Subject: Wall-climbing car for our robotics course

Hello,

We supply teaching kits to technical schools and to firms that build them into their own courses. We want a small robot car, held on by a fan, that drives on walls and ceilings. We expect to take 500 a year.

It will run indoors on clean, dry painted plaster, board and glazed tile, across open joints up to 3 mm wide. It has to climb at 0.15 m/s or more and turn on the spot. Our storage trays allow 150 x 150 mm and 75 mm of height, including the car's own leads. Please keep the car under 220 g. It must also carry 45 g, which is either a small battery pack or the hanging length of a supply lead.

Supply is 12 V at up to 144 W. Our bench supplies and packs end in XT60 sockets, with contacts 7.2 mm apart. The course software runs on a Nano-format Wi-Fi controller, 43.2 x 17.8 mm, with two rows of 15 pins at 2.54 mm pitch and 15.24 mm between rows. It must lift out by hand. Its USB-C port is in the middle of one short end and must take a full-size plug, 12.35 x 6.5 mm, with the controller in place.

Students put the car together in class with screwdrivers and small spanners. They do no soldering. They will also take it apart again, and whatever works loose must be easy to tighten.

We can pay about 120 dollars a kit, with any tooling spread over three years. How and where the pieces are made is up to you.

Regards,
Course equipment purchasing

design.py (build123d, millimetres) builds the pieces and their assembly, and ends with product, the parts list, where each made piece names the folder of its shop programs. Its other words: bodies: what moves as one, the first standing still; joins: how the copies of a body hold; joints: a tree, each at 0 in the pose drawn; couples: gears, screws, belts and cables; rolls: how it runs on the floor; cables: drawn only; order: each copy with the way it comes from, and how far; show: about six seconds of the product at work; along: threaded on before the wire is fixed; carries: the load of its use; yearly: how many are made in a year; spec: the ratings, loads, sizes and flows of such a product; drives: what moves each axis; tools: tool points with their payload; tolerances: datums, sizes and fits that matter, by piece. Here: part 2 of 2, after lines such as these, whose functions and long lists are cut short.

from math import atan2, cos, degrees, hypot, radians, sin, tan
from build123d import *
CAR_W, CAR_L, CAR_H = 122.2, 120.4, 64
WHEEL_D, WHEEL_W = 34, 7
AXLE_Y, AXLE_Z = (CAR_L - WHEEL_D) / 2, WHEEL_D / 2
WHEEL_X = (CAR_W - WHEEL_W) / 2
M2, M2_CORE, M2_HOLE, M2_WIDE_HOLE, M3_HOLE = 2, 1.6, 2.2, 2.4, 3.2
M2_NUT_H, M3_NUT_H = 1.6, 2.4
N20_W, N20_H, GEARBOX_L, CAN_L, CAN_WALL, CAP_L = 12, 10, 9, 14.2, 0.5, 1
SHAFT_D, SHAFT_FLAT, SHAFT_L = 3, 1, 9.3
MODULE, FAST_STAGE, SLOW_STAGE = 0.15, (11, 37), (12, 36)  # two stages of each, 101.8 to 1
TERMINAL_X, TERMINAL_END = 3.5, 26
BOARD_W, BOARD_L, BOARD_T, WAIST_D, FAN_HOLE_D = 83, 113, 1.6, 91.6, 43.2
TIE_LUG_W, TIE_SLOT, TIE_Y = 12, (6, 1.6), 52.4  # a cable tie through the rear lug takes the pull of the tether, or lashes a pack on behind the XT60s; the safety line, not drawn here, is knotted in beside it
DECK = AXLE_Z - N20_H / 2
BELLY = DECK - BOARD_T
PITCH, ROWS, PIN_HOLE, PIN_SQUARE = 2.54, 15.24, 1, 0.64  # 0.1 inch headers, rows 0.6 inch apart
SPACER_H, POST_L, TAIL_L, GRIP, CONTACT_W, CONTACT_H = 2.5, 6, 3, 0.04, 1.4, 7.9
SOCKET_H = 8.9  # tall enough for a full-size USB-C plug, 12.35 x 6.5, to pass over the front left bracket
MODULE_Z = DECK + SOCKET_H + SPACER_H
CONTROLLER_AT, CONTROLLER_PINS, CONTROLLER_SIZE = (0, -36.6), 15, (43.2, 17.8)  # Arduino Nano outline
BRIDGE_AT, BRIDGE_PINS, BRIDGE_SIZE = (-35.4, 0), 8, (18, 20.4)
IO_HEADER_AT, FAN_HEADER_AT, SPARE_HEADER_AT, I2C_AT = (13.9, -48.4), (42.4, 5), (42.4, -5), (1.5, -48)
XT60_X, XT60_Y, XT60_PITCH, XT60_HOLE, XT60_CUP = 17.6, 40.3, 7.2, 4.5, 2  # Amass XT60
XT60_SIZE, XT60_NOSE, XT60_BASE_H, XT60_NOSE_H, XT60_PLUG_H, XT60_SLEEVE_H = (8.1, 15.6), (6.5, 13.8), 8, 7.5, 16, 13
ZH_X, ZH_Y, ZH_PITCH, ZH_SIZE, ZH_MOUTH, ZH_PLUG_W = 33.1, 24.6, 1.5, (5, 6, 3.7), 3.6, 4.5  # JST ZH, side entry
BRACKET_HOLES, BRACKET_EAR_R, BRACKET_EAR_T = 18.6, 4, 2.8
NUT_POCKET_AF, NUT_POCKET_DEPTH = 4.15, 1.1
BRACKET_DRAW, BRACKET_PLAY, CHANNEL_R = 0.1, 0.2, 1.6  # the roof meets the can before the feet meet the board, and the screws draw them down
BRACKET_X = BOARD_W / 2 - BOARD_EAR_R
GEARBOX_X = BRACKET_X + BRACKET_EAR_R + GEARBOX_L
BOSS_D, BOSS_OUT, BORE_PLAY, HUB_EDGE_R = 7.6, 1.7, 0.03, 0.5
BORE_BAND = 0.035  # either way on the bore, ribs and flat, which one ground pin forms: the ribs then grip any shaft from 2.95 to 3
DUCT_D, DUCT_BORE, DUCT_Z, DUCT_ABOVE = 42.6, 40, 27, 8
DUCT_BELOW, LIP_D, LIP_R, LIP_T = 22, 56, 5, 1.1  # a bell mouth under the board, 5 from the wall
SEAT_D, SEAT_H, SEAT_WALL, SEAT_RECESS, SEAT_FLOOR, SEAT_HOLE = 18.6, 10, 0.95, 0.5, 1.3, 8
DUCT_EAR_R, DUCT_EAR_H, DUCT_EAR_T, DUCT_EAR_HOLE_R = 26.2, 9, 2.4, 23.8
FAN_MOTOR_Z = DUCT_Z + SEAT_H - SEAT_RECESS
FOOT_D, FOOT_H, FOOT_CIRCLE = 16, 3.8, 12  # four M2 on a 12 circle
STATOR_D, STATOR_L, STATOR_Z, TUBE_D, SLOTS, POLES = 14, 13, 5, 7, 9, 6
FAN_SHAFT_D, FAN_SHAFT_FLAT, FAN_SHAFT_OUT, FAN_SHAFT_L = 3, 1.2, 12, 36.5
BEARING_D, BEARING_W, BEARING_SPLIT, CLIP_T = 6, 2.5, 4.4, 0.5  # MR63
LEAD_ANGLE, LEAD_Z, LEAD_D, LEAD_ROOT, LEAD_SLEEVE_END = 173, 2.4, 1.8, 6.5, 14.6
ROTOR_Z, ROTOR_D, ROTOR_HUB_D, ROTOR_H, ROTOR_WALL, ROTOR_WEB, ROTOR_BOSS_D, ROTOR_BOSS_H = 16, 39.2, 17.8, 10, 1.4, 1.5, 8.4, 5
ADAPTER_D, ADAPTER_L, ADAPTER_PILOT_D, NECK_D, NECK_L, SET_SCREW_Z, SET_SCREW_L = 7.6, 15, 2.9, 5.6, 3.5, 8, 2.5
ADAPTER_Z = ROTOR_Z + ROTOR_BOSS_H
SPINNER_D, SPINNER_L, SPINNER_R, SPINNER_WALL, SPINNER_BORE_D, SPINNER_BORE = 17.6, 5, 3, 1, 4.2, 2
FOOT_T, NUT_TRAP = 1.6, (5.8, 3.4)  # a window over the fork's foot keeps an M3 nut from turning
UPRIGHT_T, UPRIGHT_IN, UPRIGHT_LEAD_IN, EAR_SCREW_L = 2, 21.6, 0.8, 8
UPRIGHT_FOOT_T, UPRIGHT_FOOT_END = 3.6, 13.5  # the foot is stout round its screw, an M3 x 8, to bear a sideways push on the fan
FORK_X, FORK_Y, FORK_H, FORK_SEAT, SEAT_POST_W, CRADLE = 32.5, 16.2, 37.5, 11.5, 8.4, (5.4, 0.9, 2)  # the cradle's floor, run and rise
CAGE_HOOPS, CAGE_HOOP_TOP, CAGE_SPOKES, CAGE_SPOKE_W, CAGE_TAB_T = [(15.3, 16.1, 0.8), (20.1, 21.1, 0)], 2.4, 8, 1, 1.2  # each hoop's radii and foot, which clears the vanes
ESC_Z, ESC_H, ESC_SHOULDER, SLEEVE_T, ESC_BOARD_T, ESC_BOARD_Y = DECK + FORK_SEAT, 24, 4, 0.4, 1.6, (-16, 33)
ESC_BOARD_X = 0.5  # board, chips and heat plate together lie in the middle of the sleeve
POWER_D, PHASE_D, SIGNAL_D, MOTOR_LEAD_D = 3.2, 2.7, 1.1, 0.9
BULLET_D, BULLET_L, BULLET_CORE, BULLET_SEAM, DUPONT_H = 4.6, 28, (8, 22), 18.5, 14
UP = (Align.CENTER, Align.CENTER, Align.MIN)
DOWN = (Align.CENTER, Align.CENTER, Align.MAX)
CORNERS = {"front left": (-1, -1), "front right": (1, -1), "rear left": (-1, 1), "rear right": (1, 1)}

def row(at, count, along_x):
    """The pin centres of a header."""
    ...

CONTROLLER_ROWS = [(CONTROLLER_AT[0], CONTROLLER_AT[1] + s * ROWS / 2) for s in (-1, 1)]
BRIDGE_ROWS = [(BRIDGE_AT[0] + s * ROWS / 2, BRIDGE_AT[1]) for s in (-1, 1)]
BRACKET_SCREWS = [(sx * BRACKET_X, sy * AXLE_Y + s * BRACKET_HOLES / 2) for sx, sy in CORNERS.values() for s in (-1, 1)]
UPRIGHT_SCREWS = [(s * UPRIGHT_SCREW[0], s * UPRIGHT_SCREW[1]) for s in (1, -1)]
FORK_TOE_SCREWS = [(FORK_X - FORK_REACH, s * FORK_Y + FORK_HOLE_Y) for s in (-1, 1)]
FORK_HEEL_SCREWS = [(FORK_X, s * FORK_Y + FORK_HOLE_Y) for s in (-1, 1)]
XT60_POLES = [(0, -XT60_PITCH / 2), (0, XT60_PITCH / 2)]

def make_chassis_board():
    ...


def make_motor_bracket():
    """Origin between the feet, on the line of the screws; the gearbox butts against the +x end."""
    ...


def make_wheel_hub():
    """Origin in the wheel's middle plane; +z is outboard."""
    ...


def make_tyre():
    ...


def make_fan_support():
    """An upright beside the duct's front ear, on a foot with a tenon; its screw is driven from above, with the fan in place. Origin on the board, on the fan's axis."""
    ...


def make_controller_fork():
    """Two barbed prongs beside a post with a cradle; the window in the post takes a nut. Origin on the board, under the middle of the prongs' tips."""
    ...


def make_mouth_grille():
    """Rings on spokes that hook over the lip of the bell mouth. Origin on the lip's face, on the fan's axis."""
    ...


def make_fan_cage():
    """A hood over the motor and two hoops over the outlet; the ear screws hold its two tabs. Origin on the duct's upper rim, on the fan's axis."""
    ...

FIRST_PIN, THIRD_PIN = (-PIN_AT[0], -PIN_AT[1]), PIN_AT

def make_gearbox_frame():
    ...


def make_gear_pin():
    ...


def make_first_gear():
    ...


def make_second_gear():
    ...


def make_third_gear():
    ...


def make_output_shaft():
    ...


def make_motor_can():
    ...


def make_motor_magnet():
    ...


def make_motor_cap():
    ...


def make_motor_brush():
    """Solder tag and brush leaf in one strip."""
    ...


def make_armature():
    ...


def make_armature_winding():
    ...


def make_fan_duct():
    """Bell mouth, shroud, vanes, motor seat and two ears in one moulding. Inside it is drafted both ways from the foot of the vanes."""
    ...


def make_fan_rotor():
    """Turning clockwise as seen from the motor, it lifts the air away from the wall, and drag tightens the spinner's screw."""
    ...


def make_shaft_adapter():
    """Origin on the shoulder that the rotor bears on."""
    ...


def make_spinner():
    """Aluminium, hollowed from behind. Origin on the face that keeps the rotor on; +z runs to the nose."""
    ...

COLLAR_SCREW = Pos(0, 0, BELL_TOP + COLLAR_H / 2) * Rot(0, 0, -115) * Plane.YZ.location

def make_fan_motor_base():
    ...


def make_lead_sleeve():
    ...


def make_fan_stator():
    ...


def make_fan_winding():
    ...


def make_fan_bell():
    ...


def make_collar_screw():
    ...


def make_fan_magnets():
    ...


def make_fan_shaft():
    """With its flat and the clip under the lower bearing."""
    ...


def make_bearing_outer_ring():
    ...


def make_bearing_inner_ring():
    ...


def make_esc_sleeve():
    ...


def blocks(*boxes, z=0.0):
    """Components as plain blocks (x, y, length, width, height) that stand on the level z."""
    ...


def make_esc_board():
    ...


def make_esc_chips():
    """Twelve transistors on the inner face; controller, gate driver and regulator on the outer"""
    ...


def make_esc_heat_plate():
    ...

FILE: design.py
def make_esc_capacitor():
    with BuildPart() as capacitor:
        with BuildSketch(Plane.XZ.offset(-ESC_BOARD_Y[1])):
            with Locations((0, ESC_H / 2 + 0.5)):
                Circle(3.2)
        extrude(amount=-11)
        fillet(capacitor.edges().filter_by(GeomType.CIRCLE), 0.6)
    return capacitor.part


def make_bullet_connector():
    """A mated 3.5 mm pair; z runs from the thick lead to the thin."""
    with BuildPart() as bullet:
        with Locations((0, 0, BULLET_CORE[0])):
            Cylinder(BULLET_D / 2 - SLEEVE_T, BULLET_CORE[1] - BULLET_CORE[0], align=UP)
        with Locations((0, 0, BULLET_SEAM)):
            Cylinder(BULLET_D / 2 - 0.1, 0.6)
    return bullet.part


def make_bullet_sleeves():
    r, core, thick, thin, (z0, z1) = BULLET_D / 2, BULLET_D / 2 - SLEEVE_T, PHASE_D / 2 + 0.05, LEAD_D / 2 + 0.05, BULLET_CORE
    with BuildPart() as sleeves:
        with BuildSketch(Plane.XZ):
            Polygon((thick, 0), (thick + SLEEVE_T, 0), (thick + SLEEVE_T, z0 - 3), (r, z0), (r, BULLET_SEAM - 0.3), (core, BULLET_SEAM - 0.3), (core, z0), (thick, z0), align=None)
            Polygon((core, BULLET_SEAM + 0.3), (r, BULLET_SEAM + 0.3), (r, z1 + 0.5), (r - 0.6, z1 + 2), (thin + SLEEVE_T, BULLET_L), (thin, BULLET_L), (thin, z1), (core, z1), align=None)
        revolve(axis=Axis.Z)
    return sleeves.part


# ================================================================ Connectors, bought

def xt60_outline(size, corner):
    """The chamfered end, toward -y, is minus."""
    with BuildSketch() as outline:
        Rectangle(*size)
        chamfer(outline.vertices().group_by(Axis.Y)[0], corner)
        fillet(outline.vertices(), 0.4)
    return outline.sketch


def make_xt60_socket():
    base, nose = xt60_outline(XT60_SIZE, 2.4), xt60_outline(XT60_NOSE, 1.9)
    with BuildPart() as socket:
        extrude(base, XT60_BASE_H)
        extrude(nose, XT60_BASE_H + XT60_NOSE_H)
        with Locations(*XT60_POLES):
            Hole(XT60_HOLE / 2)
            with Locations((0, 0, XT60_BASE_H / 2)):
                Cylinder(XT60_HOLE / 2 + 0.3, 1, mode=Mode.SUBTRACT)
    return socket.part


def make_xt60_socket_contacts():
    top = XT60_BASE_H + XT60_NOSE_H - 0.5
    with BuildPart() as contacts:
        with Locations(*XT60_POLES):
            Cylinder(XT60_HOLE / 2, top, align=UP)
            Cylinder(XT60_HOLE / 2 - 0.1, TAIL_L, align=DOWN)
            with Locations((0, 0, XT60_BASE_H / 2)):
                Cylinder(XT60_HOLE / 2 + 0.3, 1)
            with Locations((0, 0, top)):
                Cylinder(1.75, XT60_NOSE_H, align=DOWN, mode=Mode.SUBTRACT)
    return contacts.part


def make_xt60_plug():
    shell, mouth = xt60_outline(XT60_SIZE, 2.4), xt60_outline((XT60_NOSE[0] + 0.1, XT60_NOSE[1] + 0.1), 1.9)
    with BuildPart() as plug:
        extrude(shell, XT60_PLUG_H)
        extrude(mouth, XT60_NOSE_H + 0.1, mode=Mode.SUBTRACT)
        with Locations((0, 0, XT60_PLUG_H)), Locations(*XT60_POLES):
            CounterBoreHole(1.75, 2.8, XT60_CUP)
            with Locations((0, 0, -XT60_BASE_H / 2)):
                Cylinder(XT60_HOLE / 2, 1, mode=Mode.SUBTRACT)
        with Locations((-XT60_SIZE[0] / 2, 0, 11.5), (XT60_SIZE[0] / 2, 0, 11.5)), Locations((0, 0, -1.6), (0, 0, 0), (0, 0, 1.6)):
            Box(0.6, 8, 0.8, mode=Mode.SUBTRACT)
    return plug.part


def make_xt60_plug_pins():
    with BuildPart() as pins:
        with Locations((0, 0, 0.5)), Locations(*XT60_POLES):
            Cylinder(1.75, XT60_PLUG_H - XT60_CUP - 0.5, align=UP)
        with Locations((0, 0, XT60_PLUG_H - XT60_BASE_H / 2)), Locations(*XT60_POLES):
            Cylinder(XT60_HOLE / 2, 1)
    return pins.part


def make_xt60_inlet_pins():
    """The pins of a plug that stands on the board, mouth up."""
    with BuildPart() as pins:
        with Locations((0, 0, XT60_CUP)), Locations(*XT60_POLES):
            Cylinder(1.75, XT60_PLUG_H - XT60_CUP - 0.5, align=UP)
            Cylinder(XT60_HOLE / 2 - 0.1, XT60_CUP + TAIL_L, align=DOWN)
        with Locations((0, 0, XT60_BASE_H / 2)), Locations(*XT60_POLES):
            Cylinder(XT60_HOLE / 2, 1)
    return pins.part


def make_power_sleeve():
    with BuildPart() as sleeve:
        with BuildSketch(Plane.XZ):
            Polygon((POWER_D / 2 + 0.05, 0), (2.4, 0), (2.4, 5), (2.1, 8), (2.1, XT60_SLEEVE_H), (POWER_D / 2 + 0.05, XT60_SLEEVE_H), align=None)
        revolve(axis=Axis.Z)
    return sleeve.part


def make_motor_socket():
    """It opens toward -x."""
    length, width, height = ZH_SIZE
    with BuildPart() as socket:
        Box(length, width, height, align=UP)
        with Locations((-length / 2, 0, 0.5)):
            Box(3.8, ZH_MOUTH, 2.7, align=(Align.MIN, Align.CENTER, Align.MIN), mode=Mode.SUBTRACT)
        with Locations((-0.6, 0, height)), GridLocations(0, width, 1, 2):
            Box(1.8, 0.8, 2.4, align=DOWN, mode=Mode.SUBTRACT)
        with Locations((-0.6, 0, height)), GridLocations(0, 2.8, 1, 2):
            Box(1, 0.5, 0.6, align=DOWN, mode=Mode.SUBTRACT)
        with Locations((length / 2, 0, 0)), GridLocations(0, ZH_PITCH, 1, 2):
            Box(2, 0.5, 0.5, align=UP)
    return socket.part


def make_motor_plug():
    mouth = -ZH_SIZE[0] / 2
    with BuildPart() as plug:
        with Locations((mouth, 0, 0.5)):
            Box(3.7, ZH_MOUTH + GRIP, 2.7, align=(Align.MIN, Align.CENTER, Align.MIN))
            Box(1.6, ZH_PLUG_W, 2.9, align=(Align.MAX, Align.CENTER, Align.MIN))
        with Locations(Plane.YZ.offset(mouth - 1.6)), Locations((0, ZH_SIZE[2] / 2)), GridLocations(ZH_PITCH, 0, 2, 1):
            Cylinder(0.5, 1.5, align=UP, mode=Mode.SUBTRACT)
    return plug.part


def make_i2c_socket():
    with BuildPart() as socket:
        Box(6, 2.9, 4.25, align=UP)
        with Locations((0, 0, 4.25)):
            Box(5, 1.9, 3.2, align=DOWN, mode=Mode.SUBTRACT)
        with Locations((0, -0.8)), GridLocations(5.6, 0, 2, 1):
            Box(1, 1.4, 0.9, align=UP)
    return socket.part


def make_pick_up_tape():
    """The polyimide strip that the socket is placed by, bent up against the socket strip behind."""
    back = CONTROLLER_ROWS[0][1] - PITCH / 2 - I2C_AT[1] - 0.05
    with BuildPart() as tape:
        with BuildSketch(Plane.YZ):
            Polygon((0.9, 4.25), (back, 4.25), (back, 9), (back - 0.1, 9), (back - 0.1, 4.35), (0.9, 4.35), align=None)
        extrude(amount=2.7, both=True)
    return tape.part


def socket_strip(count):
    with BuildPart() as strip:
        Box(count * PITCH, PITCH, SOCKET_H, align=UP)
        with GridLocations(PITCH, 0, count, 1):
            Box(CONTACT_W - GRIP, CONTACT_W - GRIP, CONTACT_H, align=UP, mode=Mode.SUBTRACT)
            Box(PIN_HOLE, PIN_HOLE, SOCKET_H, align=UP, mode=Mode.SUBTRACT)
    return strip.part


def make_strip_contact():
    with BuildPart() as contact:
        Box(CONTACT_W, CONTACT_W, CONTACT_H, align=UP)
        Box(PIN_SQUARE, PIN_SQUARE, TAIL_L, align=DOWN)
        with Locations((0, 0, CONTACT_H)):
            Box(PIN_SQUARE - GRIP, PIN_SQUARE - GRIP, CONTACT_H - 2, align=DOWN, mode=Mode.SUBTRACT)
    return contact.part


def spacers(centres, z):
    with BuildPart() as strip:
        with BuildSketch(Plane.XY.offset(z)):
            with Locations(*centres):
                Rectangle(PITCH + 0.02, PITCH - 0.8)
                Rectangle(PITCH - 0.8, PITCH + 0.02)
                RectangleRounded(PITCH - 0.2, PITCH - 0.2, 0.3)
                Rectangle(PIN_SQUARE - GRIP, PIN_SQUARE - GRIP, mode=Mode.SUBTRACT)
        extrude(amount=SPACER_H)
    return strip.part


def square_pin(z0, z1, solder=None):
    with BuildPart() as pin:
        with Locations((0, 0, z0)):
            Box(PIN_SQUARE, PIN_SQUARE, z1 - z0, align=UP)
        if solder:
            with Locations((0, 0, solder)):
                Cone(0.85, 0.46, 0.8, align=UP)
    return pin.part


def make_signal_plug():
    with BuildPart() as plug:
        Box(3 * PITCH, PITCH, DUPONT_H, align=UP)
        with GridLocations(PITCH, 0, 3, 1):
            Box(PIN_SQUARE - GRIP, PIN_SQUARE - GRIP, 6.5, align=UP, mode=Mode.SUBTRACT)
            with Locations((0, 0, DUPONT_H)):
                Box(1.7, 1.7, 3, align=DOWN, mode=Mode.SUBTRACT)
            with Locations((0, -PITCH / 2, 7)):
                Box(1.4, 0.6, 4, mode=Mode.SUBTRACT)
    return plug.part


# ================================================================ Plug-in modules, bought; origin under the middle of the board

CONTROLLER_HOLES = [p for s in (-1, 1) for p in row((0, s * ROWS / 2), CONTROLLER_PINS, True)]
BRIDGE_HOLES = [p for s in (-1, 1) for p in row((s * ROWS / 2, 0), BRIDGE_PINS, False)]
BRIDGE_CAPACITORS = [(0.3, -7.4, 3.5, 2.8, 1.9), (-2.6, -4.2, 1.6, 0.8, 0.8), (3, -4.2, 1.6, 0.8, 0.8)]  # at the front, the end of the VM pin
BUTTONS, USB_AXIS = [(-12.5, 3), (-12.5, -3.2)], 1.65
CPU_AT, CPU_W, SMALL_CHIPS = (9.8, 0.3), 5, [(-9.2, 1.7, 0), (-4.8, 3.6, 90), (-4, -2.7, 0)]


def make_controller_board():
    with BuildPart() as board:
        with BuildSketch():
            RectangleRounded(*CONTROLLER_SIZE, 1)
            with Locations(*CONTROLLER_HOLES):
                Circle(PIN_HOLE / 2, mode=Mode.SUBTRACT)
            with GridLocations(PITCH, CONTROLLER_SIZE[1], CONTROLLER_PINS, 2):
                Circle(0.4, mode=Mode.SUBTRACT)
            with GridLocations((CONTROLLER_PINS + 1) * PITCH, ROWS, 2, 2):
                Circle(0.8, mode=Mode.SUBTRACT)
        extrude(amount=BOARD_T)
    return board.part


def make_controller_shields():
    """USB-C socket, card holder, button frames and crystal."""
    frames = blocks((1.9, 0.7, 5.4, 11.4, 1.9), (10.6, -4.8, 2, 1.6, 0.6), *[(x, y, 2.9, 4, 1.4) for x, y in BUTTONS], z=BOARD_T)
    with BuildPart() as shields:
        with BuildSketch(Plane.YZ.offset(-22.8)):
            with Locations((0, BOARD_T + USB_AXIS)):
                RectangleRounded(8.9, 2 * USB_AXIS, 1.2)  # USB-C receptacle
        extrude(amount=7.3)
        with BuildSketch(Plane.YZ.offset(-22.8)):
            with Locations((0, BOARD_T + USB_AXIS)):
                RectangleRounded(8.3, 2.6, 1)
                Rectangle(6.6, 0.7, mode=Mode.SUBTRACT)
        extrude(amount=6.2, mode=Mode.SUBTRACT)
        add(frames)
        # lanced tabs and dimples in the two shells
        with BuildSketch(Plane.XY.offset(BOARD_T + 2 * USB_AXIS)):
            with Locations((-16.6, -2.2)):
                Rectangle(1.1, 1.4)
            with Locations((-16.6, 2.2)), GridLocations(0.8, 0, 2, 1):
                Rectangle(0.3, 1.4)
            with Locations((-17.8, 0)):
                Circle(0.35)
        extrude(amount=-0.25, mode=Mode.SUBTRACT)
        with BuildSketch(Plane.XY.offset(BOARD_T + 1.9)):
            with Locations((1.6, 5.6)):
                Rectangle(1.2, 0.6)
            with Locations((-0.8, -3.8)), GridLocations(0, 1, 1, 3):
                Rectangle(1.6, 0.6)
        extrude(amount=-0.25, mode=Mode.SUBTRACT)
        with Locations((-0.8, 0.7, BOARD_T + 0.5)):
            Box(9, 11, 1, align=UP, mode=Mode.SUBTRACT)
    return shields.part


def make_controller_chips():
    chips = blocks((*CPU_AT, CPU_W, CPU_W, 0.9), (-7.6, -3.4, 0.6, 1.2, 0.5), (-18.5, -5.3, 2, 1, 0.7), z=BOARD_T)
    with BuildPart() as part:
        add(chips)
        with Locations(*[Location((x, y, BOARD_T), angle) for x, y, angle in SMALL_CHIPS]):
            Box(2.9, 1.4, 1.1, align=UP)
        with Locations((0, 0, BOARD_T + 1.4)), Locations(*BUTTONS):
            Cylinder(1, 0.6, align=UP)
    return part.part


def make_controller_leads():
    """The soldered feet of chips, buttons and both sockets."""
    with BuildPart() as leads:
        with BuildSketch(Plane.XY.offset(BOARD_T)):
            with Locations(CPU_AT), PolarLocations(CPU_W / 2, 4), GridLocations(0, 0.5, 1, 8):
                Rectangle(0.4, 0.25, align=(Align.MIN, Align.CENTER))
            with Locations(*[Location((x, y), angle) for x, y, angle in SMALL_CHIPS]), GridLocations(1.9, 2, 2, 2):
                Rectangle(0.45, 0.6)
            with Locations(*BUTTONS), GridLocations(0, 4.6, 1, 2):
                Rectangle(1.3, 0.6)
            with Locations((-15.5, 0)), GridLocations(0, 0.55, 1, 12):
                Rectangle(0.7, 0.3, align=(Align.MIN, Align.CENTER))
            with Locations((17.9, 3.2)), GridLocations(0, 1, 1, 4):
                Rectangle(0.7, 0.45, align=(Align.MAX, Align.CENTER))
        extrude(amount=0.3)
    return leads.part


def make_controller_passives():
    small = [(5.8, 3.6), (5.8, 0.6), (5.8, -0.6), (8.2, -4.2), (8.2, -5.2), (14.2, 2.4), (14.2, 1.2), (14.2, -0.2), (14.2, -3.6), (14.2, -4.8), (16.4, -2.4), (16.6, 1.6), (16.6, 2.8),
             (-9.6, -1.4), (-9.6, -2.6), (-9.6, -3.8), (-9.6, -5), (-9.8, 4.4), (-8, 4.4)]
    return blocks((-6, 0.4, 1.25, 2, 1), (14, 4.8, 2, 1.25, 1), (-3.8, -5.2, 1.6, 0.9, 0.8), (-7, -5.2, 0.9, 0.9, 0.6), *[(x, y, 1, 0.5, 0.5) for x, y in small], z=BOARD_T)


def make_controller_socket():
    """The module's own I2C socket, and its lamp."""
    body = blocks((19.9, 3.2, 4, 6, 2.9), (-3.1, 0.5, 2, 2, 0.8), z=BOARD_T)
    with BuildPart() as socket:
        add(body)
        with Locations((21.9, 3.2, BOARD_T + 0.5)):
            Box(6, 5, 1.9, align=UP, mode=Mode.SUBTRACT)
    return socket.part


def make_controller_antenna():
    return blocks((20.4, -3.8, 1.6, 3.2, 1.1), z=BOARD_T)


def make_bridge_board():
    with BuildPart() as board:
        Box(*BRIDGE_SIZE, BOARD_T, align=UP)
        with Locations(*BRIDGE_HOLES):
            Hole(PIN_HOLE / 2)
    return board.part


def make_bridge_chip():
    return blocks((0, 2.4, 5.6, 7.8, 1.4), z=BOARD_T)


def make_bridge_leads():
    """The 24 gull wings of the SSOP package, and the soldered ends of the capacitors."""
    with BuildPart() as leads:
        with BuildSketch(Plane.XZ):
            Polygon((2.8, 0.5), (3.2, 0.5), (3.3, 0), (4.6, 0), (4.6, 0.2), (3.5, 0.2), (3.4, 0.7), (2.8, 0.7), align=None)
        lead = extrude(amount=0.16, both=True, mode=Mode.PRIVATE)
        with Locations((0, 2.4, BOARD_T)), PolarLocations(0, 2), GridLocations(0, 0.65, 1, 12):
            add(lead)
        for x, y, length, width, height in BRIDGE_CAPACITORS:
            with Locations((x, y, BOARD_T)), PolarLocations(length / 2, 2):
                Box(length / 4, 0.8 * width, height / 3, align=(Align.MIN, Align.CENTER, Align.MIN))
    return leads.part


def make_bridge_capacitors():
    return blocks(*BRIDGE_CAPACITORS, z=BOARD_T)


def make_ear_screw():
    """ISO 1207 M2x8, which is near 10 over its head; the origin is under the head."""
    with BuildPart() as screw:
        Cylinder(1.9, 1.4, align=UP)
        fillet(screw.edges().group_by(Axis.Z)[-1], 0.4)
        Cylinder(M2 / 2, EAR_SCREW_L, align=DOWN)
        chamfer(screw.edges().group_by(Axis.Z)[0], 0.2)
        with Locations((0, 0, 1.4)):
            Box(0.6, 4, 0.6, align=DOWN, mode=Mode.SUBTRACT)
    return screw.part


def pan_screw(d, length, head_d, head_h):
    """ISO 7045, cross recess."""
    with BuildPart() as screw:
        Cylinder(head_d / 2, head_h, align=UP)
        fillet(screw.edges().group_by(Axis.Z)[-1], head_h / 2)
        Cylinder(d / 2, length, align=DOWN)
        chamfer(screw.edges().group_by(Axis.Z)[0], d / 9)
        with Locations((0, 0, head_h)), PolarLocations(0, 2, angular_range=180):
            Box(d, d / 4, head_h / 2, align=DOWN, mode=Mode.SUBTRACT)
    return screw.part


def socket_screw(d, length, head_d, head_h, key):
    """ISO 4762, or ISO 4026 without a head."""
    with BuildPart() as screw:
        Cylinder(d / 2, length, align=DOWN)
        chamfer(screw.edges().group_by(Axis.Z)[0], d / 9)
        if head_h:
            Cylinder(head_d / 2, head_h, align=UP)
        with BuildSketch(Plane.XY.offset(head_h)):
            RegularPolygon(key / 2, 6, major_radius=False)
        extrude(amount=-0.4 * d, mode=Mode.SUBTRACT)
    return screw.part


def nut(d, flats, height):
    """ISO 4032."""
    with BuildPart() as part:
        with BuildSketch():
            RegularPolygon(flats / 2, 6, major_radius=False)
        extrude(amount=height)
        with BuildSketch(Plane.XZ):
            Polygon((d / 2, 0), (flats / 2, 0), (flats * 0.6, height / 6), (flats * 0.6, height * 5 / 6), (flats / 2, height), (d / 2, height), align=None)
        revolve(axis=Axis.Z, mode=Mode.INTERSECT)
    return part.part


# ================================================================ Places

def facing(sx):
    """Turns a right-hand piece to the side sx."""
    return Rot(0, 0, 0 if sx > 0 else 180)


FLIP, QUARTER_TURN = Rot(180, 0, 0), Rot(0, 0, 90)
MOTORS = [Pos(sx * GEARBOX_X, sy * AXLE_Y, AXLE_Z) * facing(sx) * Plane.YZ.location for sx, sy in CORNERS.values()]
WHEELS = [m * Pos(0, 0, WHEEL_X - GEARBOX_X) for m in MOTORS]
BRACKETS = [Pos(sx * BRACKET_X, sy * AXLE_Y, DECK + BRACKET_DRAW) * facing(sx) for sx, sy in CORNERS.values()]
MOTOR_SOCKETS = [Pos(sx * ZH_X, sy * ZH_Y, DECK) * facing(sx) for sx, sy in CORNERS.values()]
XT60_INLET, XT60_OUTLET = (Pos(s * XT60_X, XT60_Y, DECK) for s in (-1, 1))
XT60_PLUG = XT60_OUTLET * Pos(0, 0, XT60_BASE_H)
SLEEVE_Z = DECK + XT60_BASE_H + XT60_PLUG_H - XT60_CUP
FAN_MOTOR = Pos(0, 0, FAN_MOTOR_Z)
LEAD_EXIT = FAN_MOTOR * Rot(0, 0, LEAD_ANGLE) * Pos(0, 0, LEAD_Z)
FAN_BEARINGS = [FAN_MOTOR * Pos(0, 0, z) for z in (CLIP_T, STATOR_Z + STATOR_L - BEARING_W)]
FOOT_SCREWS = [FAN_MOTOR * Rot(0, 0, 45 + 90 * k) * Pos(FOOT_CIRCLE / 2, 0, -SEAT_FLOOR) * FLIP for k in range(4)]
EARS = [Rot(0, 0, a) * Pos(0, -DUCT_EAR_HOLE_R, DUCT_Z) * Plane.YZ.location for a in (0, 180)]
ESC = Pos(FORK_X, 0, ESC_Z)
ESC_BOARD = ESC * Pos(ESC_BOARD_X, 0)
CONTROLLER, BRIDGE = Pos(*CONTROLLER_AT, MODULE_Z), Pos(*BRIDGE_AT, MODULE_Z)
SHORT_HEADERS = [Pos(*at, DECK) * QUARTER_TURN for at in (FAN_HEADER_AT, SPARE_HEADER_AT)]
BULLETS = [Location(Plane(at, z_dir=way)) for at, way in [((23.4, -11.5, 40), (-1, 8, 0)), ((24.4, -6, 34.5), (-1, 10, 0)), ((24.6, -4.5, 29), (-2, 15, 0))]]

if __name__ == "__main__":
    frame, gear_pin, first_gear, second_gear, third_gear = make_gearbox_frame(), make_gear_pin(), make_first_gear(), make_second_gear(), make_third_gear()
    output_shaft, can, magnet, cap, brush = make_output_shaft(), make_motor_can(), make_motor_magnet(), make_motor_cap(), make_motor_brush()
    armature, winding, bracket, hub, tyre = make_armature(), make_armature_winding(), make_motor_bracket(), make_wheel_hub(), make_tyre()
    support, fork, bullet, power_sleeve = make_fan_support(), make_controller_fork(), make_bullet_connector(), make_power_sleeve()
    outer_ring, inner_ring, xt60_plug = make_bearing_outer_ring(), make_bearing_inner_ring(), make_xt60_plug()
    motor_socket, motor_plug, long_strip, short_strip = make_motor_socket(), make_motor_plug(), socket_strip(CONTROLLER_PINS), socket_strip(BRIDGE_PINS)
    short_header, header_pin, bullet_sleeves = spacers(row((0, 0), 3, True), 0), square_pin(-TAIL_L, SPACER_H + POST_L), make_bullet_sleeves()
    contact, module_pin = make_strip_contact(), square_pin(-SPACER_H - POST_L, TAIL_L, BOARD_T)
    m2x6, m2x4, m3x6, m3x8, ear_screw = pan_screw(2, 6, 4, 1.6), pan_screw(2, 4, 4, 1.6), pan_screw(3, 6, 5.6, 2.4), pan_screw(3, 8, 5.6, 2.4), make_ear_screw()
    m2_nut, m3_nut = nut(2, 4, M2_NUT_H), nut(3, 5.5, M3_NUT_H)
    assembly = Compound(children=[
        Pos(0, 0, BELLY) * make_chassis_board(),  # Chassis board-1
        *[at * bracket for at in BRACKETS],  # Motor bracket
        *[at * hub for at in WHEELS],  # Wheel hub
        *[at * tyre for at in WHEELS],  # Tyre
        Pos(0, 0, DUCT_Z) * make_fan_duct(),  # Fan duct-1
        Pos(0, 0, ROTOR_Z) * make_fan_rotor(),  # Fan rotor-1
        Pos(0, 0, ADAPTER_Z) * make_shaft_adapter(),  # Shaft adapter-1
        Pos(0, 0, ROTOR_Z) * FLIP * make_spinner(),  # Spinner-1
        *[Pos(0, 0, DECK) * facing(s) * support for s in (1, -1)],  # Fan support
        *[Pos(FORK_X, s * FORK_Y, DECK) * fork for s in (-1, 1)],  # Controller fork
        Pos(0, 0, DUCT_Z - DUCT_BELOW) * make_mouth_grille(),  # Mouth grille-1
        Pos(0, 0, DUCT_Z + DUCT_ABOVE) * make_fan_cage(),  # Fan cage-1
        *[at * frame for at in MOTORS],  # Gearbox frame
        *[at * Pos(*pin) * gear_pin for at in MOTORS for pin in (FIRST_PIN, THIRD_PIN)],  # Gear pin
        *[at * Pos(*FIRST_PIN) * first_gear for at in MOTORS],  # First gear
        *[at * second_gear for at in MOTORS],  # Second gear
        *[at * Pos(*THIRD_PIN) * third_gear for at in MOTORS],  # Third gear
        *[at * output_shaft for at in MOTORS],  # Output shaft
        *[at * can for at in MOTORS],  # Motor can
        *[at * facing(s) * magnet for at in MOTORS for s in (1, -1)],  # Motor magnet
        *[at * cap for at in MOTORS],  # Motor cap
        *[at * facing(s) * brush for at in MOTORS for s in (1, -1)],  # Motor brush
        *[at * armature for at in MOTORS],  # Armature
        *[at * winding for at in MOTORS],  # Armature winding
        FAN_MOTOR * make_fan_motor_base(),  # Fan motor base-1
        FAN_MOTOR * make_fan_stator(),  # Fan stator-1
        FAN_MOTOR * make_fan_winding(),  # Fan winding-1
        LEAD_EXIT * make_lead_sleeve(),  # Lead sleeve-1
        FAN_MOTOR * make_fan_bell(),  # Fan bell-1
        FAN_MOTOR * COLLAR_SCREW * make_collar_screw(),  # Collar screw-1
        FAN_MOTOR * make_fan_magnets(),  # Fan magnets-1
        FAN_MOTOR * make_fan_shaft(),  # Fan shaft-1
        *[at * outer_ring for at in FAN_BEARINGS],  # Bearing outer ring
        *[at * inner_ring for at in FAN_BEARINGS],  # Bearing inner ring
        ESC * make_esc_sleeve(),  # ESC sleeve-1
        ESC_BOARD * make_esc_board(),  # ESC board-1
        ESC_BOARD * make_esc_chips(),  # ESC chips-1
        ESC_BOARD * make_esc_heat_plate(),  # ESC heat plate-1
        ESC * make_esc_capacitor(),  # ESC capacitor-1
        *[at * bullet for at in BULLETS],  # Bullet connector
        *[at * bullet_sleeves for at in BULLETS],  # Bullet sleeves
        XT60_INLET * Pos(0, 0, XT60_PLUG_H) * Rot(0, 180, 0) * xt60_plug,  # Power inlet-1
        XT60_INLET * make_xt60_inlet_pins(),  # Power inlet pins-1
        XT60_OUTLET * make_xt60_socket(),  # Power socket-1
        XT60_OUTLET * make_xt60_socket_contacts(),  # Power socket contacts-1
        XT60_PLUG * xt60_plug,  # Power plug-1
        XT60_PLUG * make_xt60_plug_pins(),  # Power plug pins-1
        Pos(XT60_X, XT60_Y - XT60_PITCH / 2, SLEEVE_Z) * power_sleeve,  # Minus sleeve-1
        Pos(XT60_X, XT60_Y + XT60_PITCH / 2, SLEEVE_Z) * power_sleeve,  # Plus sleeve-1
        *[at * motor_socket for at in MOTOR_SOCKETS],  # Motor socket
        *[at * motor_plug for at in MOTOR_SOCKETS],  # Motor plug
        Pos(*I2C_AT, DECK) * make_i2c_socket(),  # I2C socket-1
        Pos(*I2C_AT, DECK) * make_pick_up_tape(),  # Pick-up tape-1
        *[Pos(*at, DECK) * long_strip for at in CONTROLLER_ROWS],  # Controller socket strip
        *[Pos(*at, DECK) * QUARTER_TURN * short_strip for at in BRIDGE_ROWS],  # Bridge socket strip
        *[Pos(*CONTROLLER_AT, DECK) * Pos(*at) * contact for at in CONTROLLER_HOLES],  # Controller contact
        *[Pos(*BRIDGE_AT, DECK) * Pos(*at) * contact for at in BRIDGE_HOLES],  # Bridge contact
        Pos(*IO_HEADER_AT, DECK) * spacers(row((0, 0), 6, True), 0),  # Six-way header-1
        *[Pos(*at, DECK) * header_pin for at in row(IO_HEADER_AT, 6, True)],  # Six-way pin
        *[at * short_header for at in SHORT_HEADERS],  # Three-way header
        *[Pos(*at, DECK) * header_pin for at in row(FAN_HEADER_AT, 3, False) + row(SPARE_HEADER_AT, 3, False)],  # Three-way pin
        SHORT_HEADERS[0] * Pos(0, 0, SPACER_H) * make_signal_plug(),  # Signal plug-1
        CONTROLLER * make_controller_board(),  # Controller board-1
        CONTROLLER * spacers(CONTROLLER_HOLES, -SPACER_H),  # Controller spacers-1
        *[CONTROLLER * Pos(*at) * module_pin for at in CONTROLLER_HOLES],  # Controller pin
        CONTROLLER * make_controller_shields(),  # Controller shields-1
        CONTROLLER * make_controller_chips(),  # Controller chips-1
        CONTROLLER * make_controller_leads(),  # Controller leads-1
        CONTROLLER * make_controller_passives(),  # Controller passives-1
        CONTROLLER * make_controller_socket(),  # Controller I2C port-1
        CONTROLLER * make_controller_antenna(),  # Controller antenna-1
        BRIDGE * make_bridge_board(),  # Bridge board-1
        BRIDGE * spacers(BRIDGE_HOLES, -SPACER_H),  # Bridge spacers-1
        *[BRIDGE * Pos(*at) * module_pin for at in BRIDGE_HOLES],  # Bridge pin
        BRIDGE * make_bridge_chip(),  # Bridge chip-1
        BRIDGE * make_bridge_leads(),  # Bridge leads-1
        BRIDGE * make_bridge_capacitors(),  # Bridge capacitors-1
        *[Pos(*at, BELLY) * FLIP * m2x6 for at in BRACKET_SCREWS],  # Bracket screw
        *[Pos(*at, DECK + BRACKET_DRAW + BRACKET_EAR_T - NUT_POCKET_DEPTH) * m2_nut for at in BRACKET_SCREWS],  # M2 nut
        *[at * Pos(0, 0, DUCT_EAR_T / 2 + UPRIGHT_T) * m2_nut for at in EARS],  # M2 nut
        *[at * Pos(0, 0, -DUCT_EAR_T / 2 - CAGE_TAB_T) * FLIP * ear_screw for at in EARS],  # Ear screw
        *[Pos(*at, DECK + FOOT_T) * m3x6 for at in FORK_TOE_SCREWS],  # Support screw
        *[Pos(*at, BELLY) * FLIP * m3x6 for at in FORK_HEEL_SCREWS],  # Support screw
        *[Pos(*at, DECK + UPRIGHT_FOOT_T) * m3x8 for at in UPRIGHT_SCREWS],  # Fan support screw
        *[Pos(*at, BELLY - M3_NUT_H) * m3_nut for at in FORK_TOE_SCREWS + UPRIGHT_SCREWS],  # M3 nut
        *[Pos(*at, DECK + FOOT_T) * QUARTER_TURN * m3_nut for at in FORK_HEEL_SCREWS],  # M3 nut
        *[at * m2x4 for at in FOOT_SCREWS],  # Fan motor screw
        Pos(FAN_SHAFT_FLAT + SET_SCREW_L, 0, ADAPTER_Z + SET_SCREW_Z) * Plane.YZ.location * socket_screw(2, SET_SCREW_L, 2, 0, 0.9),  # Set screw-1
        Pos(0, 0, ROTOR_Z - SPINNER_L + SPINNER_BORE) * FLIP * socket_screw(2, 6, 3.8, 2, 1.5),  # Spinner screw-1
    ])


# ================================================================ The product

def copies(name, *numbers):
    return [f"{name}-{n}" for n in numbers]


def unit(name, parts):
    """The pieces of one bought unit: finish, material and grams of each."""
    return {piece: {"bought": name, "finish": finish, "material": material, "grams": grams} for piece, (finish, material, grams) in parts.items()}


def point(place, *at):
    return [round(v, 3) for v in (place * Pos(*at)).position]


def heading(place, *way):
    return [round(v, 3) for v in (place * Pos(*way)).position - place.position]


INSULATION = {"black": "#1e1e20", "red": "#d3302f", "yellow": "#e8b021", "orange": "#e2502c", "brown": "#5a3328"}


def lead(d, colour, start, between, end):
    """A cable on the chassis over loose points, each with its direction if that is given. Each end is (terminal, direction, length that runs straight in its sleeve or plug)."""
    (first, out, held), (last, into, gripped) = ((Vector(*at), Vector(*way).normalized(), straight) for at, way, straight in (start, end))
    points = [first + out * held, *(Vector(*p[:3]) for p in between), last - into * gripped]
    loose = [(b, (Vector(*p[3:]) if p[3:] else (b - a).normalized() + (c - b).normalized()).normalized()) for p, a, b, c in zip(between, points, points[1:], points[2:])]
    through = [(first, out), (points[0], out), *loose, (points[-1], into), (last, into)]
    return {"d": d, "finish": f"{INSULATION[colour]} rubber", "through": [["chassis", *([round(v, 3) for v in vector] for vector in pair)] for pair in through]}


BLACK, WHITE, YELLOW, BEIGE, RED = "black plastic", "white plastic", "#e8a522 plastic", "#e6dcc8 plastic", "#c8282d plastic"
GEARMOTOR = unit("N20 gearmotor 12 V 100 rpm with open spur gearbox 102:1 and grooved can", {
    "Gearbox frame": ("brass", "brass", 2.4), "Gear pin": ("steel", "steel", 0.05), "First gear": ("steel", "steel", 0.17), "Second gear": ("steel", "steel", 0.18),
    "Third gear": ("steel", "steel", 0.22), "Output shaft": ("steel", "steel", 0.8), "Motor can": ("zinc steel", "steel", 2.3), "Motor magnet": ("dark grey plastic", "ferrite", 0.35),
    "Motor cap": (BLACK, "PA6", 0.2), "Motor brush": ("steel", "phosphor bronze", 0.02), "Armature": ("steel", "steel", 1.5), "Armature winding": ("copper", "copper", 0.8)})
FAN = unit("ducted fan 40 mm with brushless outrunner motor 1413, 5500 rpm/V, 12 V 144 W, assembled and balanced", {
    "Fan duct": (BLACK, "PA6-GF30", 9.7), "Fan rotor": (BLACK, "PA6-GF30", 2.3), "Shaft adapter": ("aluminium", "aluminium", 1.6), "Spinner": ("aluminium", "aluminium", 1.5),
    "Fan motor screw": ("zinc steel", "steel", 0.22), "Set screw": ("blackened steel", "steel", 0.05), "Spinner screw": ("blackened steel", "steel", 0.3),
    "Fan motor base": ("#26262b paint", "aluminium", 2.3), "Fan stator": ("steel", "electrical steel", 6.2), "Fan winding": ("copper", "copper", 2.6), "Lead sleeve": ("#d9534f rubber", "rubber", 0.1),
    "Fan bell": ("#3a3b45 paint", "steel", 8.3), "Collar screw": ("blackened steel", "steel", 0.03), "Fan magnets": ("steel", "neodymium", 2), "Fan shaft": ("steel", "steel", 2),
    "Bearing outer ring": ("steel", "steel", 0.2), "Bearing inner ring": ("steel", "steel", 0.1)})
FAN_COPIES = {"Fan motor screw": 4, "Bearing outer ring": 2, "Bearing inner ring": 2}
SPEED_CONTROLLER = unit("brushless speed controller 40 A, 12 V", {
    "ESC sleeve": ("#2a2a2e rubber", "rubber", 2.2), "ESC board": ("#1c3324 plastic", "FR4", 9), "ESC chips": (BLACK, "epoxy", 3), "ESC heat plate": ("aluminium", "aluminium", 3.5),
    "ESC capacitor": (BLACK, "aluminium", 1.3)})
CONTROLLER_MODULE = unit("ESP32-C6 Wi-Fi controller module, Nano format, 5 V 1 W", {
    "Controller board": ("#23262d plastic", "FR4", 2.4), "Controller spacers": (BLACK, "PBT", 0.5), "Controller pin": ("steel", "brass", 0.043), "Controller shields": ("steel", "steel", 1.2),
    "Controller chips": (BLACK, "epoxy", 0.1), "Controller leads": ("steel", "copper", 0.03),
    "Controller passives": ("#b08d62 plastic", "ceramic", 0.05), "Controller I2C port": (BEIGE, "PA6", 0.08), "Controller antenna": (RED, "ceramic", 0.02)})
BRIDGE_MODULE = unit("TB6612FNG dual H-bridge module, 15 V 1.2 A", {
    "Bridge board": (RED, "FR4", 1.2), "Bridge spacers": (BLACK, "PBT", 0.3), "Bridge pin": ("steel", "brass", 0.043), "Bridge chip": (BLACK, "epoxy", 0.12),
    "Bridge leads": ("steel", "copper", 0.03), "Bridge capacitors": ("#dba43a plastic", "epoxy", 0.07)})
POWER_PLUG = unit("XT60 plug 30 A with sleeved solder cups", {
    "Power plug": (YELLOW, "PA6", 1.3), "Power plug pins": ("gold", "brass", 2), "Minus sleeve": ("black rubber", "rubber", 0.1), "Plus sleeve": ("#c8282d rubber", "rubber", 0.1)})

bodies, joints, couples, drives, gearmotors = {"chassis": ["Chassis board-1"]}, [], [], [], []
slow, fast = SLOW_STAGE[1] / SLOW_STAGE[0], FAST_STAGE[1] / FAST_STAGE[0]
for n, (corner, place) in enumerate(zip(CORNERS, MOTORS), 1):
    # each spindle: its name, where it stands, what turns with it, and its turns for one of the spindle before
    train = [("wheel", (0, 0), ["Output shaft", "Wheel hub", "Tyre"], None), ("third gear", THIRD_PIN, ["Third gear"], -slow), ("second gear", (0, 0), ["Second gear"], -slow),
             ("first gear", FIRST_PIN, ["First gear"], -fast), ("armature", (0, 0), ["Armature", "Armature winding"], -fast)]
    for k, (spindle, at, parts, ratio) in enumerate(train):
        name = f"{corner} {spindle}"
        bodies[name] = [f"{part}-{n}" for part in parts]
        joints.append({"name": name, "type": "hinge", "on": "chassis", "moves": name, "at": point(place, *at, -GEARBOX_L / 2), "axis": [1, 0, 0]})
        if ratio:
            couples.append({"follows": name, "drive": f"{corner} {train[k - 1][0]}", "ratio": ratio, "between": [f"{parts[0]}-{n}", f"{train[k - 1][2][0]}-{n}"], "unit": True})
    drives.append({"joint": f"{corner} wheel", "by": [f"Motor can-{n}", f"Armature-{n}"], "rated": 0.04, "peak": 0.16, "speed": 600})
    gearmotors.append([c for part in GEARMOTOR for c in (copies(part, 2 * n - 1, 2 * n) if part in ("Gear pin", "Motor magnet", "Motor brush") else copies(part, n))])
bodies["fan"] = ["Fan bell-1", "Collar screw-1", "Fan magnets-1", "Fan shaft-1", *copies("Bearing inner ring", 1, 2), "Shaft adapter-1", "Set screw-1", "Fan rotor-1", "Spinner-1", "Spinner screw-1"]
joints.append({"name": "fan", "type": "hinge", "on": "chassis", "moves": "fan", "at": [0, 0, FAN_MOTOR_Z], "axis": [0, 0, 1]})
# The fan runs one way only, and its speed controller sets no position
drives.append({"joint": "fan", "by": ["Fan stator-1", "Fan bell-1"], "rated": 0.019, "peak": 0.03, "speed": 270000})  # 11.4 A at 1.74 mN m/A, 45,000 rpm
# At that point the speed controller passes 9.5 V of the 12: 90 W reach the shaft, and the motor (0.09 ohm) loses 17 W, or 22 W at the full 12 A.
# The stream round the bell and the air that its windows draw through the vents carry off 0.6 W/K, so that it runs 30 to 40 K above the room; under the cage's hood that is still to be tested.
# By estimate the fan moves 0.032 to 0.036 m3/s and presses with 4 to 5 N, two thirds of it suction under bell mouth and board.
# At 4 N the tyres need a friction of 0.48 to hold the car's 1.9 N, and 0.59 with 45 g on the lug: the wall must be clean, and a long tether hung from above.
# Climbing asks 8 mN m of each wheel, and skidding round about 25; a stalled gearmotor takes 0.3 A.

# Rails
#   12 V, 12 A: tether or three-cell pack -> left XT60 -> 20 A fuse -> copper pours -> right XT60 -> 14 AWG pair -> 40 A speed controller.
#   12 V, 1.2 A at stall: those pours -> 2 A fuse -> VM of the bridge module. Channel A feeds both left gearmotors, B both right ones, each by a 28 AWG pair and a ZH plug.
#   5 V: the 2 A fuse -> step-down converter on the chassis board -> controller module and spare header.
#   3.3 V, 0.3 A: the controller's regulator -> bridge logic, I2C socket, six-way header.
# Fan motor: three phase leads from the speed controller through bullet connectors; its pulse comes from GPIO 9, the boot pin, which the chassis board pulls up, by the three-wire lead.
# The car has no brake, encoder, sensor or stop button: the program caps the fan's throttle at 79% and halts the wheels after 700 ms of silence, and the supply plug cuts all drives.
# Both fuses lie on the board behind the fan
LOOP_X, LOOP_R = 30.2, 8.5


def loop(y, z):
    """The half turn of a phase lead in front of the speed controller."""
    return [(LOOP_X + LOOP_R * cos(a), y - LOOP_R * sin(a), z, -sin(a), -cos(a), 0) for a in map(radians, range(0, 181, 30))]

WAYS = {  # the points that each lead passes between its ends, with bends of three diameters or more
    "front left red": [(-22.6, -42, 17), (-22.5, -36, 17), (-21, -29, 16.5), (-15.5, -24, 18.1), (-16.1, -18.4, 20.5), (-20.7, -17, 19.6), (-24.4, -21.9, 15.4)],
    "front left black": [(-23.5, -34.3, 18.3), (-23.8, -29.1, 20.6), (-22.6, -19.5, 22.1), (-18, -15.6, 22.9), (-13.9, -17.9, 20), (-15.5, -23, 15), (-22, -25.3, 13.5)],
    "front right red": [(22.6, -42, 17), (22.7, -36, 16), (21.1, -30.3, 15.6), (20.4, -25.3, 15.9), (23.2, -22.9, 15.5)],
    "front right black": [(23.4, -35, 17), (23.2, -29, 15), (25.5, -25.9, 14)],
    "rear left red": [(-23, 34.9, 16), (-21, 31.3, 14.8), (-20.7, 27.5, 14.5), (-23.3, 25, 14.1)],
    "rear left black": [(-22.8, 41.7, 18.5), (-23, 36, 19.6), (-20, 30.1, 18), (-16.6, 25.8, 16.4), (-18.2, 22, 14.8), (-23.3, 22.1, 13.9)],
    "rear right red": [(23, 34.9, 16), (21, 31.3, 14.5), (20.7, 27.5, 14), (23.3, 25, 14)],
    "rear right black": [(23.1, 41.7, 19.4), (24.3, 40, 25.5), (23.9, 36.3, 30.4), (22.8, 32, 29), (21.2, 30, 23.6), (18.2, 27, 18.4), (19.6, 23.3, 15.2), (24.1, 23.2, 13.9)],
    "minus": [(29, 55.4, 46.2), (27, 58.6, 54.8), (23.7, 54.8, 62.3), (20.3, 46.5, 64.2), (18.2, 39, 59)],
    "plus": [(26.9, 55.9, 29.6), (24.6, 63.1, 36.5), (23, 65.8, 49.7), (20.8, 58.5, 57.6), (18.5, 48.5, 56.1)],
    "phase 1": [*loop(-34.2, 40), (23.2, -19, 40, 0.1, 1, 0)],
    "phase 2": [*loop(-35.2, 34.5), (22.3, -17, 34.5, 0.2, 1, 0)],
    "phase 3": [*loop(-36.4, 29.3), (21.9, -16, 29.2, 0.2, 1, 0)],
    "fan 1": [(-19.3, 6.9, 39.5), (-20.2, 15.3, 43.4), (-17.3, 19.3, 44.3), (-10, 22.4, 41.4), (2, 22.9, 40), (14.3, 23, 39.8)],
    "fan 2": [(-20.3, 5.3, 40), (-22.6, 13, 41.5), (-18.5, 20.5, 42), (-8, 23.5, 38.5), (4, 25.5, 34.4), (16.2, 28.5, 33.8)],
    "fan 3": [(-20.5, 3, 38.8), (-22.5, 9.5, 38.5), (-18, 17.5, 39), (-9, 22, 36), (3, 27.4, 32.5), (15.4, 29.8, 28.8)],
    "yellow": [(34.3, 49.3, 34.5), (38.4, 51.6, 35.8), (42.5, 49, 35.3), (41, 37.9, 30.1), (40, 29, 32), (40.4, 22, 41), (40.4, 12, 42), (41.8, 4, 35)],
    "orange": [(34.2, 49.4, 32.4), (38.1, 51.7, 34.1), (42.2, 49.1, 34), (41.2, 38, 28.7), (41.2, 29, 31.5), (41.6, 22, 41), (41.6, 13, 42), (42.2, 6, 35)],
    "brown": [(34.2, 49.2, 31.1), (38.2, 51.8, 32.8), (42.4, 49.3, 32.8), (41.7, 38, 27.6), (42.4, 29, 31), (42.8, 22, 40.5), (42.8, 14, 41), (42.6, 8.5, 35)],
}
cables = []
for corner, (sx, sy) in CORNERS.items():
    for colour, pole in (("red", 1), ("black", -1)):
        tag = (sx * (GEARBOX_X - TERMINAL_END), sy * AXLE_Y - pole * TERMINAL_X, AXLE_Z)
        contact = (sx * (ZH_X - ZH_SIZE[0] / 2 - 0.1), sy * ZH_Y + pole * ZH_PITCH / 2, DECK + ZH_SIZE[2] / 2)
        cables.append(lead(MOTOR_LEAD_D, colour, (tag, (-sx, -2 * sy, 0), 1), WAYS[f"{corner} {colour}"], (contact, (sx, 0, 0), 1.5)))
for name, colour, z, aside, (_, y) in zip(("minus", "plus"), ("black", "red"), (19, 4.6), (-0.14, -0.17), XT60_POLES):
    cables.append(lead(POWER_D, colour, (point(ESC_BOARD, -0.7, ESC_BOARD_Y[1], z), (aside, 1, 0), 14), WAYS[name], ((XT60_X, XT60_Y + y, SLEEVE_Z), (0, 0, -1), XT60_SLEEVE_H)))
for k, bullet_at in enumerate(BULLETS):
    pad = point(ESC_BOARD, (ESC_BOARD_T + PHASE_D) / 2, ESC_BOARD_Y[0] + 3, bullet_at.position.Z - ESC_Z)
    cables.append(lead(PHASE_D, "black", (pad, (0, -1, 0), 6), WAYS[f"phase {k + 1}"], (point(bullet_at, 0, 0, BULLET_CORE[0]), heading(bullet_at, 0, 0, 1), BULLET_CORE[0])))
    cables.append(lead(LEAD_D, "black", (point(LEAD_EXIT, LEAD_ROOT, (k - 1) * (LEAD_D + 0.05), 0), heading(LEAD_EXIT, 1, 0, 0), LEAD_SLEEVE_END - LEAD_ROOT), WAYS[f"fan {k + 1}"],
                       (point(bullet_at, 0, 0, BULLET_CORE[1]), heading(bullet_at, 0, 0, -1), BULLET_L - BULLET_CORE[1])))
for k, (colour, pin) in enumerate(zip(("yellow", "orange", "brown"), row(FAN_HEADER_AT, 3, False))):
    pad = point(ESC_BOARD, (ESC_BOARD_T + SIGNAL_D) / 2, ESC_BOARD_Y[1] - 2, 8.4 - k * (SIGNAL_D + 0.05))
    cables.append(lead(SIGNAL_D, colour, (pad, (0.03, 1, 0), 12), WAYS[colour], ((*pin, DECK + SPACER_H + DUPONT_H - 3), (0, 0, -1), 3)))

ABOVE, BELOW = [0, 0, 1], [0, 0, -1]


def put(names, way=ABOVE, travel=30):
    return {"put": names, "from": way, "travel": travel}


HEADERS = {"Six-way header-1": copies("Six-way pin", *range(1, 7)), "Three-way header-1": copies("Three-way pin", 1, 2, 3), "Three-way header-2": copies("Three-way pin", 4, 5, 6)}
MODULES = {"Controller": CONTROLLER_PINS, "Bridge": BRIDGE_PINS}
HEADERS |= {f"{module} socket strip-{k + 1}": copies(f"{module} contact", *range(k * count + 1, (k + 1) * count + 1)) for module, count in MODULES.items() for k in (0, 1)}
SOLDERED = copies("Motor socket", 1, 2, 3, 4)
# Leads are soldered to the motors and their plugs beforehand. A bullet connector goes in as one mated pair, though its halves come on two leads
order = [
    {"put": ["Chassis board-1"]},
    put(SOLDERED),
    put(["I2C socket-1", "Pick-up tape-1"]),
    *[put([header, *its_pins]) for header, its_pins in HEADERS.items()],
    put(["Power inlet-1", "Power inlet pins-1"]),
    put(["Power socket-1", "Power socket contacts-1"]),
    # each wheel is pushed onto its loose gearmotor, with a finger behind the motor
    *[step for n, ((corner, (sx, sy)), parts) in enumerate(zip(CORNERS.items(), gearmotors), 1) for step in (
        {"group": f"{corner} wheel", "steps": [{"put": [f"Wheel hub-{n}"]}, put([f"Tyre-{n}"], [sx, 0, 0], 10)]},
        {"group": f"{corner} drive", "steps": [{"put": parts}, put([f"@{corner} wheel"], [sx, 0, 0], 15)]}, put([f"@{corner} drive"]))],
    put(copies("Motor bracket", 1, 2, 3, 4)),
    put(copies("M2 nut", *range(1, 9))),
    put(copies("Bracket screw", *range(1, 9)), BELOW),
    *[put([f"Motor plug-{n}"], [-sx, 0, 0], 6) for n, (sx, sy) in enumerate(CORNERS.values(), 1)],
    put(copies("Controller fork", 1, 2), ABOVE, 50),
    put(["M3 nut-5"], [0, 1, 0], 8),
    put(["M3 nut-6"], [0, -1, 0], 8),
    put(copies("Support screw", 3, 4), BELOW),
    put(copies("Fan support", 1, 2)),
    # these four are driven from above, and can be tightened again with the fan in: a spanner reaches their nuts between board and bell mouth
    put(copies("Support screw", 1, 2) + copies("Fan support screw", 1, 2)),
    put(copies("M3 nut", 1, 2, 3, 4), BELOW),
    put([c for part in FAN for c in copies(part, *range(1, 1 + FAN_COPIES.get(part, 1)))], BELOW, 60),
    put(["Fan cage-1"], ABOVE, 40),
    *[step for n, s in ((1, 1), (2, -1)) for step in (put([f"Ear screw-{n}"], [-s, 0, 0], 12), put([f"M2 nut-{8 + n}"], [s, 0, 0], 8))],
    put(["Mouth grille-1"], BELOW, 10),
    put([f"{part}-1" for part in SPEED_CONTROLLER], ABOVE, 40),
    put([f"{part}-1" for part in POWER_PLUG]),
    put(["Signal plug-1"]),
    *[put([f"Bullet connector-{n}", f"Bullet sleeves-{n}"]) for n in (3, 2, 1)],
    put([c for part in BRIDGE_MODULE for c in copies(part, *range(1, 1 + (2 * BRIDGE_PINS if part == "Bridge pin" else 1)))]),
    put([c for part in CONTROLLER_MODULE for c in copies(part, *range(1, 1 + (2 * CONTROLLER_PINS if part == "Controller pin" else 1)))]),
]

product = {
    "name": "Wall-climbing fan car",
    "yearly": 500,
    "pieces": {
        "Chassis board": {"folder": "chassis_board", "material": "FR4", "finish": "#1d2026 plastic"},  # black solder mask
        "Motor bracket": {"folder": "motor_bracket", "material": "ABS", "finish": WHITE},
        "Wheel hub": {"folder": "wheel_hub", "material": "ABS", "finish": WHITE},
        "Tyre": {"folder": "tyre", "material": "rubber NR", "finish": "#38383b rubber"},
        "Fan support": {"folder": "fan_support", "material": "PETG", "finish": BLACK},
        "Controller fork": {"folder": "controller_fork", "material": "PETG", "finish": BLACK},
        "Mouth grille": {"folder": "mouth_grille", "material": "PETG", "finish": BLACK},
        "Fan cage": {"folder": "fan_cage", "material": "PETG", "finish": BLACK},
        **GEARMOTOR, **FAN, **SPEED_CONTROLLER, **CONTROLLER_MODULE, **BRIDGE_MODULE, **POWER_PLUG,
        **unit("3.5 mm bullet connector pair, sleeved, 40 A", {"Bullet connector": ("gold", "brass", 1.1), "Bullet sleeves": ("black rubber", "rubber", 0.2)}),
        **unit("XT60 board plug 30 A", {"Power inlet": (YELLOW, "PA6", 1.3), "Power inlet pins": ("gold", "brass", 2)}),
        **unit("XT60 board socket 30 A", {"Power socket": (YELLOW, "PA6", 1.3), "Power socket contacts": ("gold", "brass", 2.2)}),
        **unit("JST ZH socket S2B-ZR-SM4A, 2-way, 1 A", {"Motor socket": (BEIGE, "PA6", 0.15)}),
        **unit("JST ZH plug ZHR-2, 1 A", {"Motor plug": (WHITE, "PA6", 0.08)}),
        **unit("JST SH socket BM04B-SRSS-TB, 4-way", {"I2C socket": (BEIGE, "PA6", 0.1), "Pick-up tape": ("#6b3a17 plastic", "polyimide", 0.005)}),
        **unit("socket strip 1 x 15, 2.54 pitch, 8.9 high", {"Controller socket strip": (BLACK, "PBT", 0.85), "Controller contact": ("steel", "phosphor bronze", 0.025)}),
        **unit("socket strip 1 x 8, 2.54 pitch, 8.9 high", {"Bridge socket strip": (BLACK, "PBT", 0.45), "Bridge contact": ("steel", "phosphor bronze", 0.025)}),
        **unit("pin header 1 x 6, 2.54 pitch", {"Six-way header": (BLACK, "PBT", 0.1), "Six-way pin": ("steel", "brass", 0.04)}),
        **unit("pin header 1 x 3, 2.54 pitch", {"Three-way header": (BLACK, "PBT", 0.05), "Three-way pin": ("steel", "brass", 0.04)}),
        **unit("servo lead plug, 3-way, 2.54 pitch", {"Signal plug": (BLACK, "PBT", 0.4)}),
        # The fan shakes every screw: all are set in a thread locker that is safe on plastics, which no join names
        "Bracket screw": {"bought": "ISO7045 M2x6"},
        "Support screw": {"bought": "ISO7045 M3x6"},
        "Fan support screw": {"bought": "ISO7045 M3x8"},
        "Ear screw": {"bought": "cheese head screw ISO 1207 M2x8", "finish": "steel", "material": "steel", "grams": 0.3,
                      "threads": [{"male": True, "d": 2, "pitch": 0.4, "from": [0, 0, 0], "to": [0, 0, -EAR_SCREW_L]}]},
        "M2 nut": {"bought": "ISO4032 M2"},
        "M3 nut": {"bought": "ISO4032 M3"},
    },
    "tolerances": {"Wheel hub": {"features": [{"at": [0, 0, -WHEEL_W / 2], "d": SHAFT_D + 2 * BORE_PLAY, "size": [-BORE_BAND, BORE_BAND]}]}},
    "bodies": bodies,
    "joins": [  # each bracket clamps its motor to the board by its two screws, and needs no join
        *[[part, "Chassis board-1", "solder"] for part in (*SOLDERED, "I2C socket-1", "Power inlet pins-1", "Power socket contacts-1")],
        *[join for header, its_pins in HEADERS.items() for pin in its_pins for join in ([pin, "Chassis board-1", "solder"], [pin, header, "press"])],
        *[[f"{module} pin-{n}", f"{module} board-1", "solder"] for module, count in MODULES.items() for n in range(1, 2 * count + 1)],
        *[[f"Wheel hub-{n}", f"Output shaft-{n}", "press"] for n in range(1, 5)],
        *[[f"Tyre-{n}", f"Wheel hub-{n}", "press"] for n in range(1, 5)],  # stretched over the ridge
        *[["ESC sleeve-1", fork, "snap"] for fork in copies("Controller fork", 1, 2)],
        ["Mouth grille-1", "Fan duct-1", "snap"],
        # The rest are plugs, held by their sprung contacts and pulled off by hand
        *[[f"Motor plug-{n}", f"Motor socket-{n}", "press"] for n in range(1, 5)],
        *[[f"{module} pin-{n}", f"{module} contact-{n}", "press"] for module, count in MODULES.items() for n in range(1, 2 * count + 1)],
        ["Power plug pins-1", "Power socket contacts-1", "press"],
        *[["Signal plug-1", pin, "press"] for pin in HEADERS["Three-way header-1"]],
    ],
    "joints": joints,
    "couples": couples,
    "drives": drives,
    "tools": [{"on": "Chassis board-1", "at": [0, TIE_Y, DECK], "payload_kg": 0.045}],
    # It rolls on walls and ceilings too, and steers by skidding
    "rolls": {"along": [0, -1, 0], "wheels": [[f"{corner} wheel", f"Tyre-{n}"] for n, corner in enumerate(CORNERS, 1)]},
    "cables": cables,
    "order": order,
    "show": [{"move": {"fan": -1080}, "seconds": 1}, {"move": {"fan": -5400, "roll": 200}, "seconds": 2, "steady": True},
             {"move": {"fan": -9720, "roll": -60}, "seconds": 2, "steady": True}, {"move": {"fan": -11880, "roll": 0}, "seconds": 1}],
    "carries": [{"on": ["Fan duct-1"], "newtons": 5}],  # the whole pull toward the wall, though a quarter of it acts on the board
    "spec": {"grams": 197, "size": [CAR_W, CAR_L, CAR_H], "volts": 12, "watts": 144,  # the size leaves out the loops of the leads
             "loads": [{"joint": f"{corner} wheel", "newton_metres": 0.04} for corner in CORNERS],
             "flows": [{"of": "air", "in": [8, 8, DUCT_Z - DUCT_BELOW + 1], "out": [-(SEAT_D + DUCT_BORE) / 4, 3, DUCT_Z + DUCT_ABOVE - 1]}]},
}
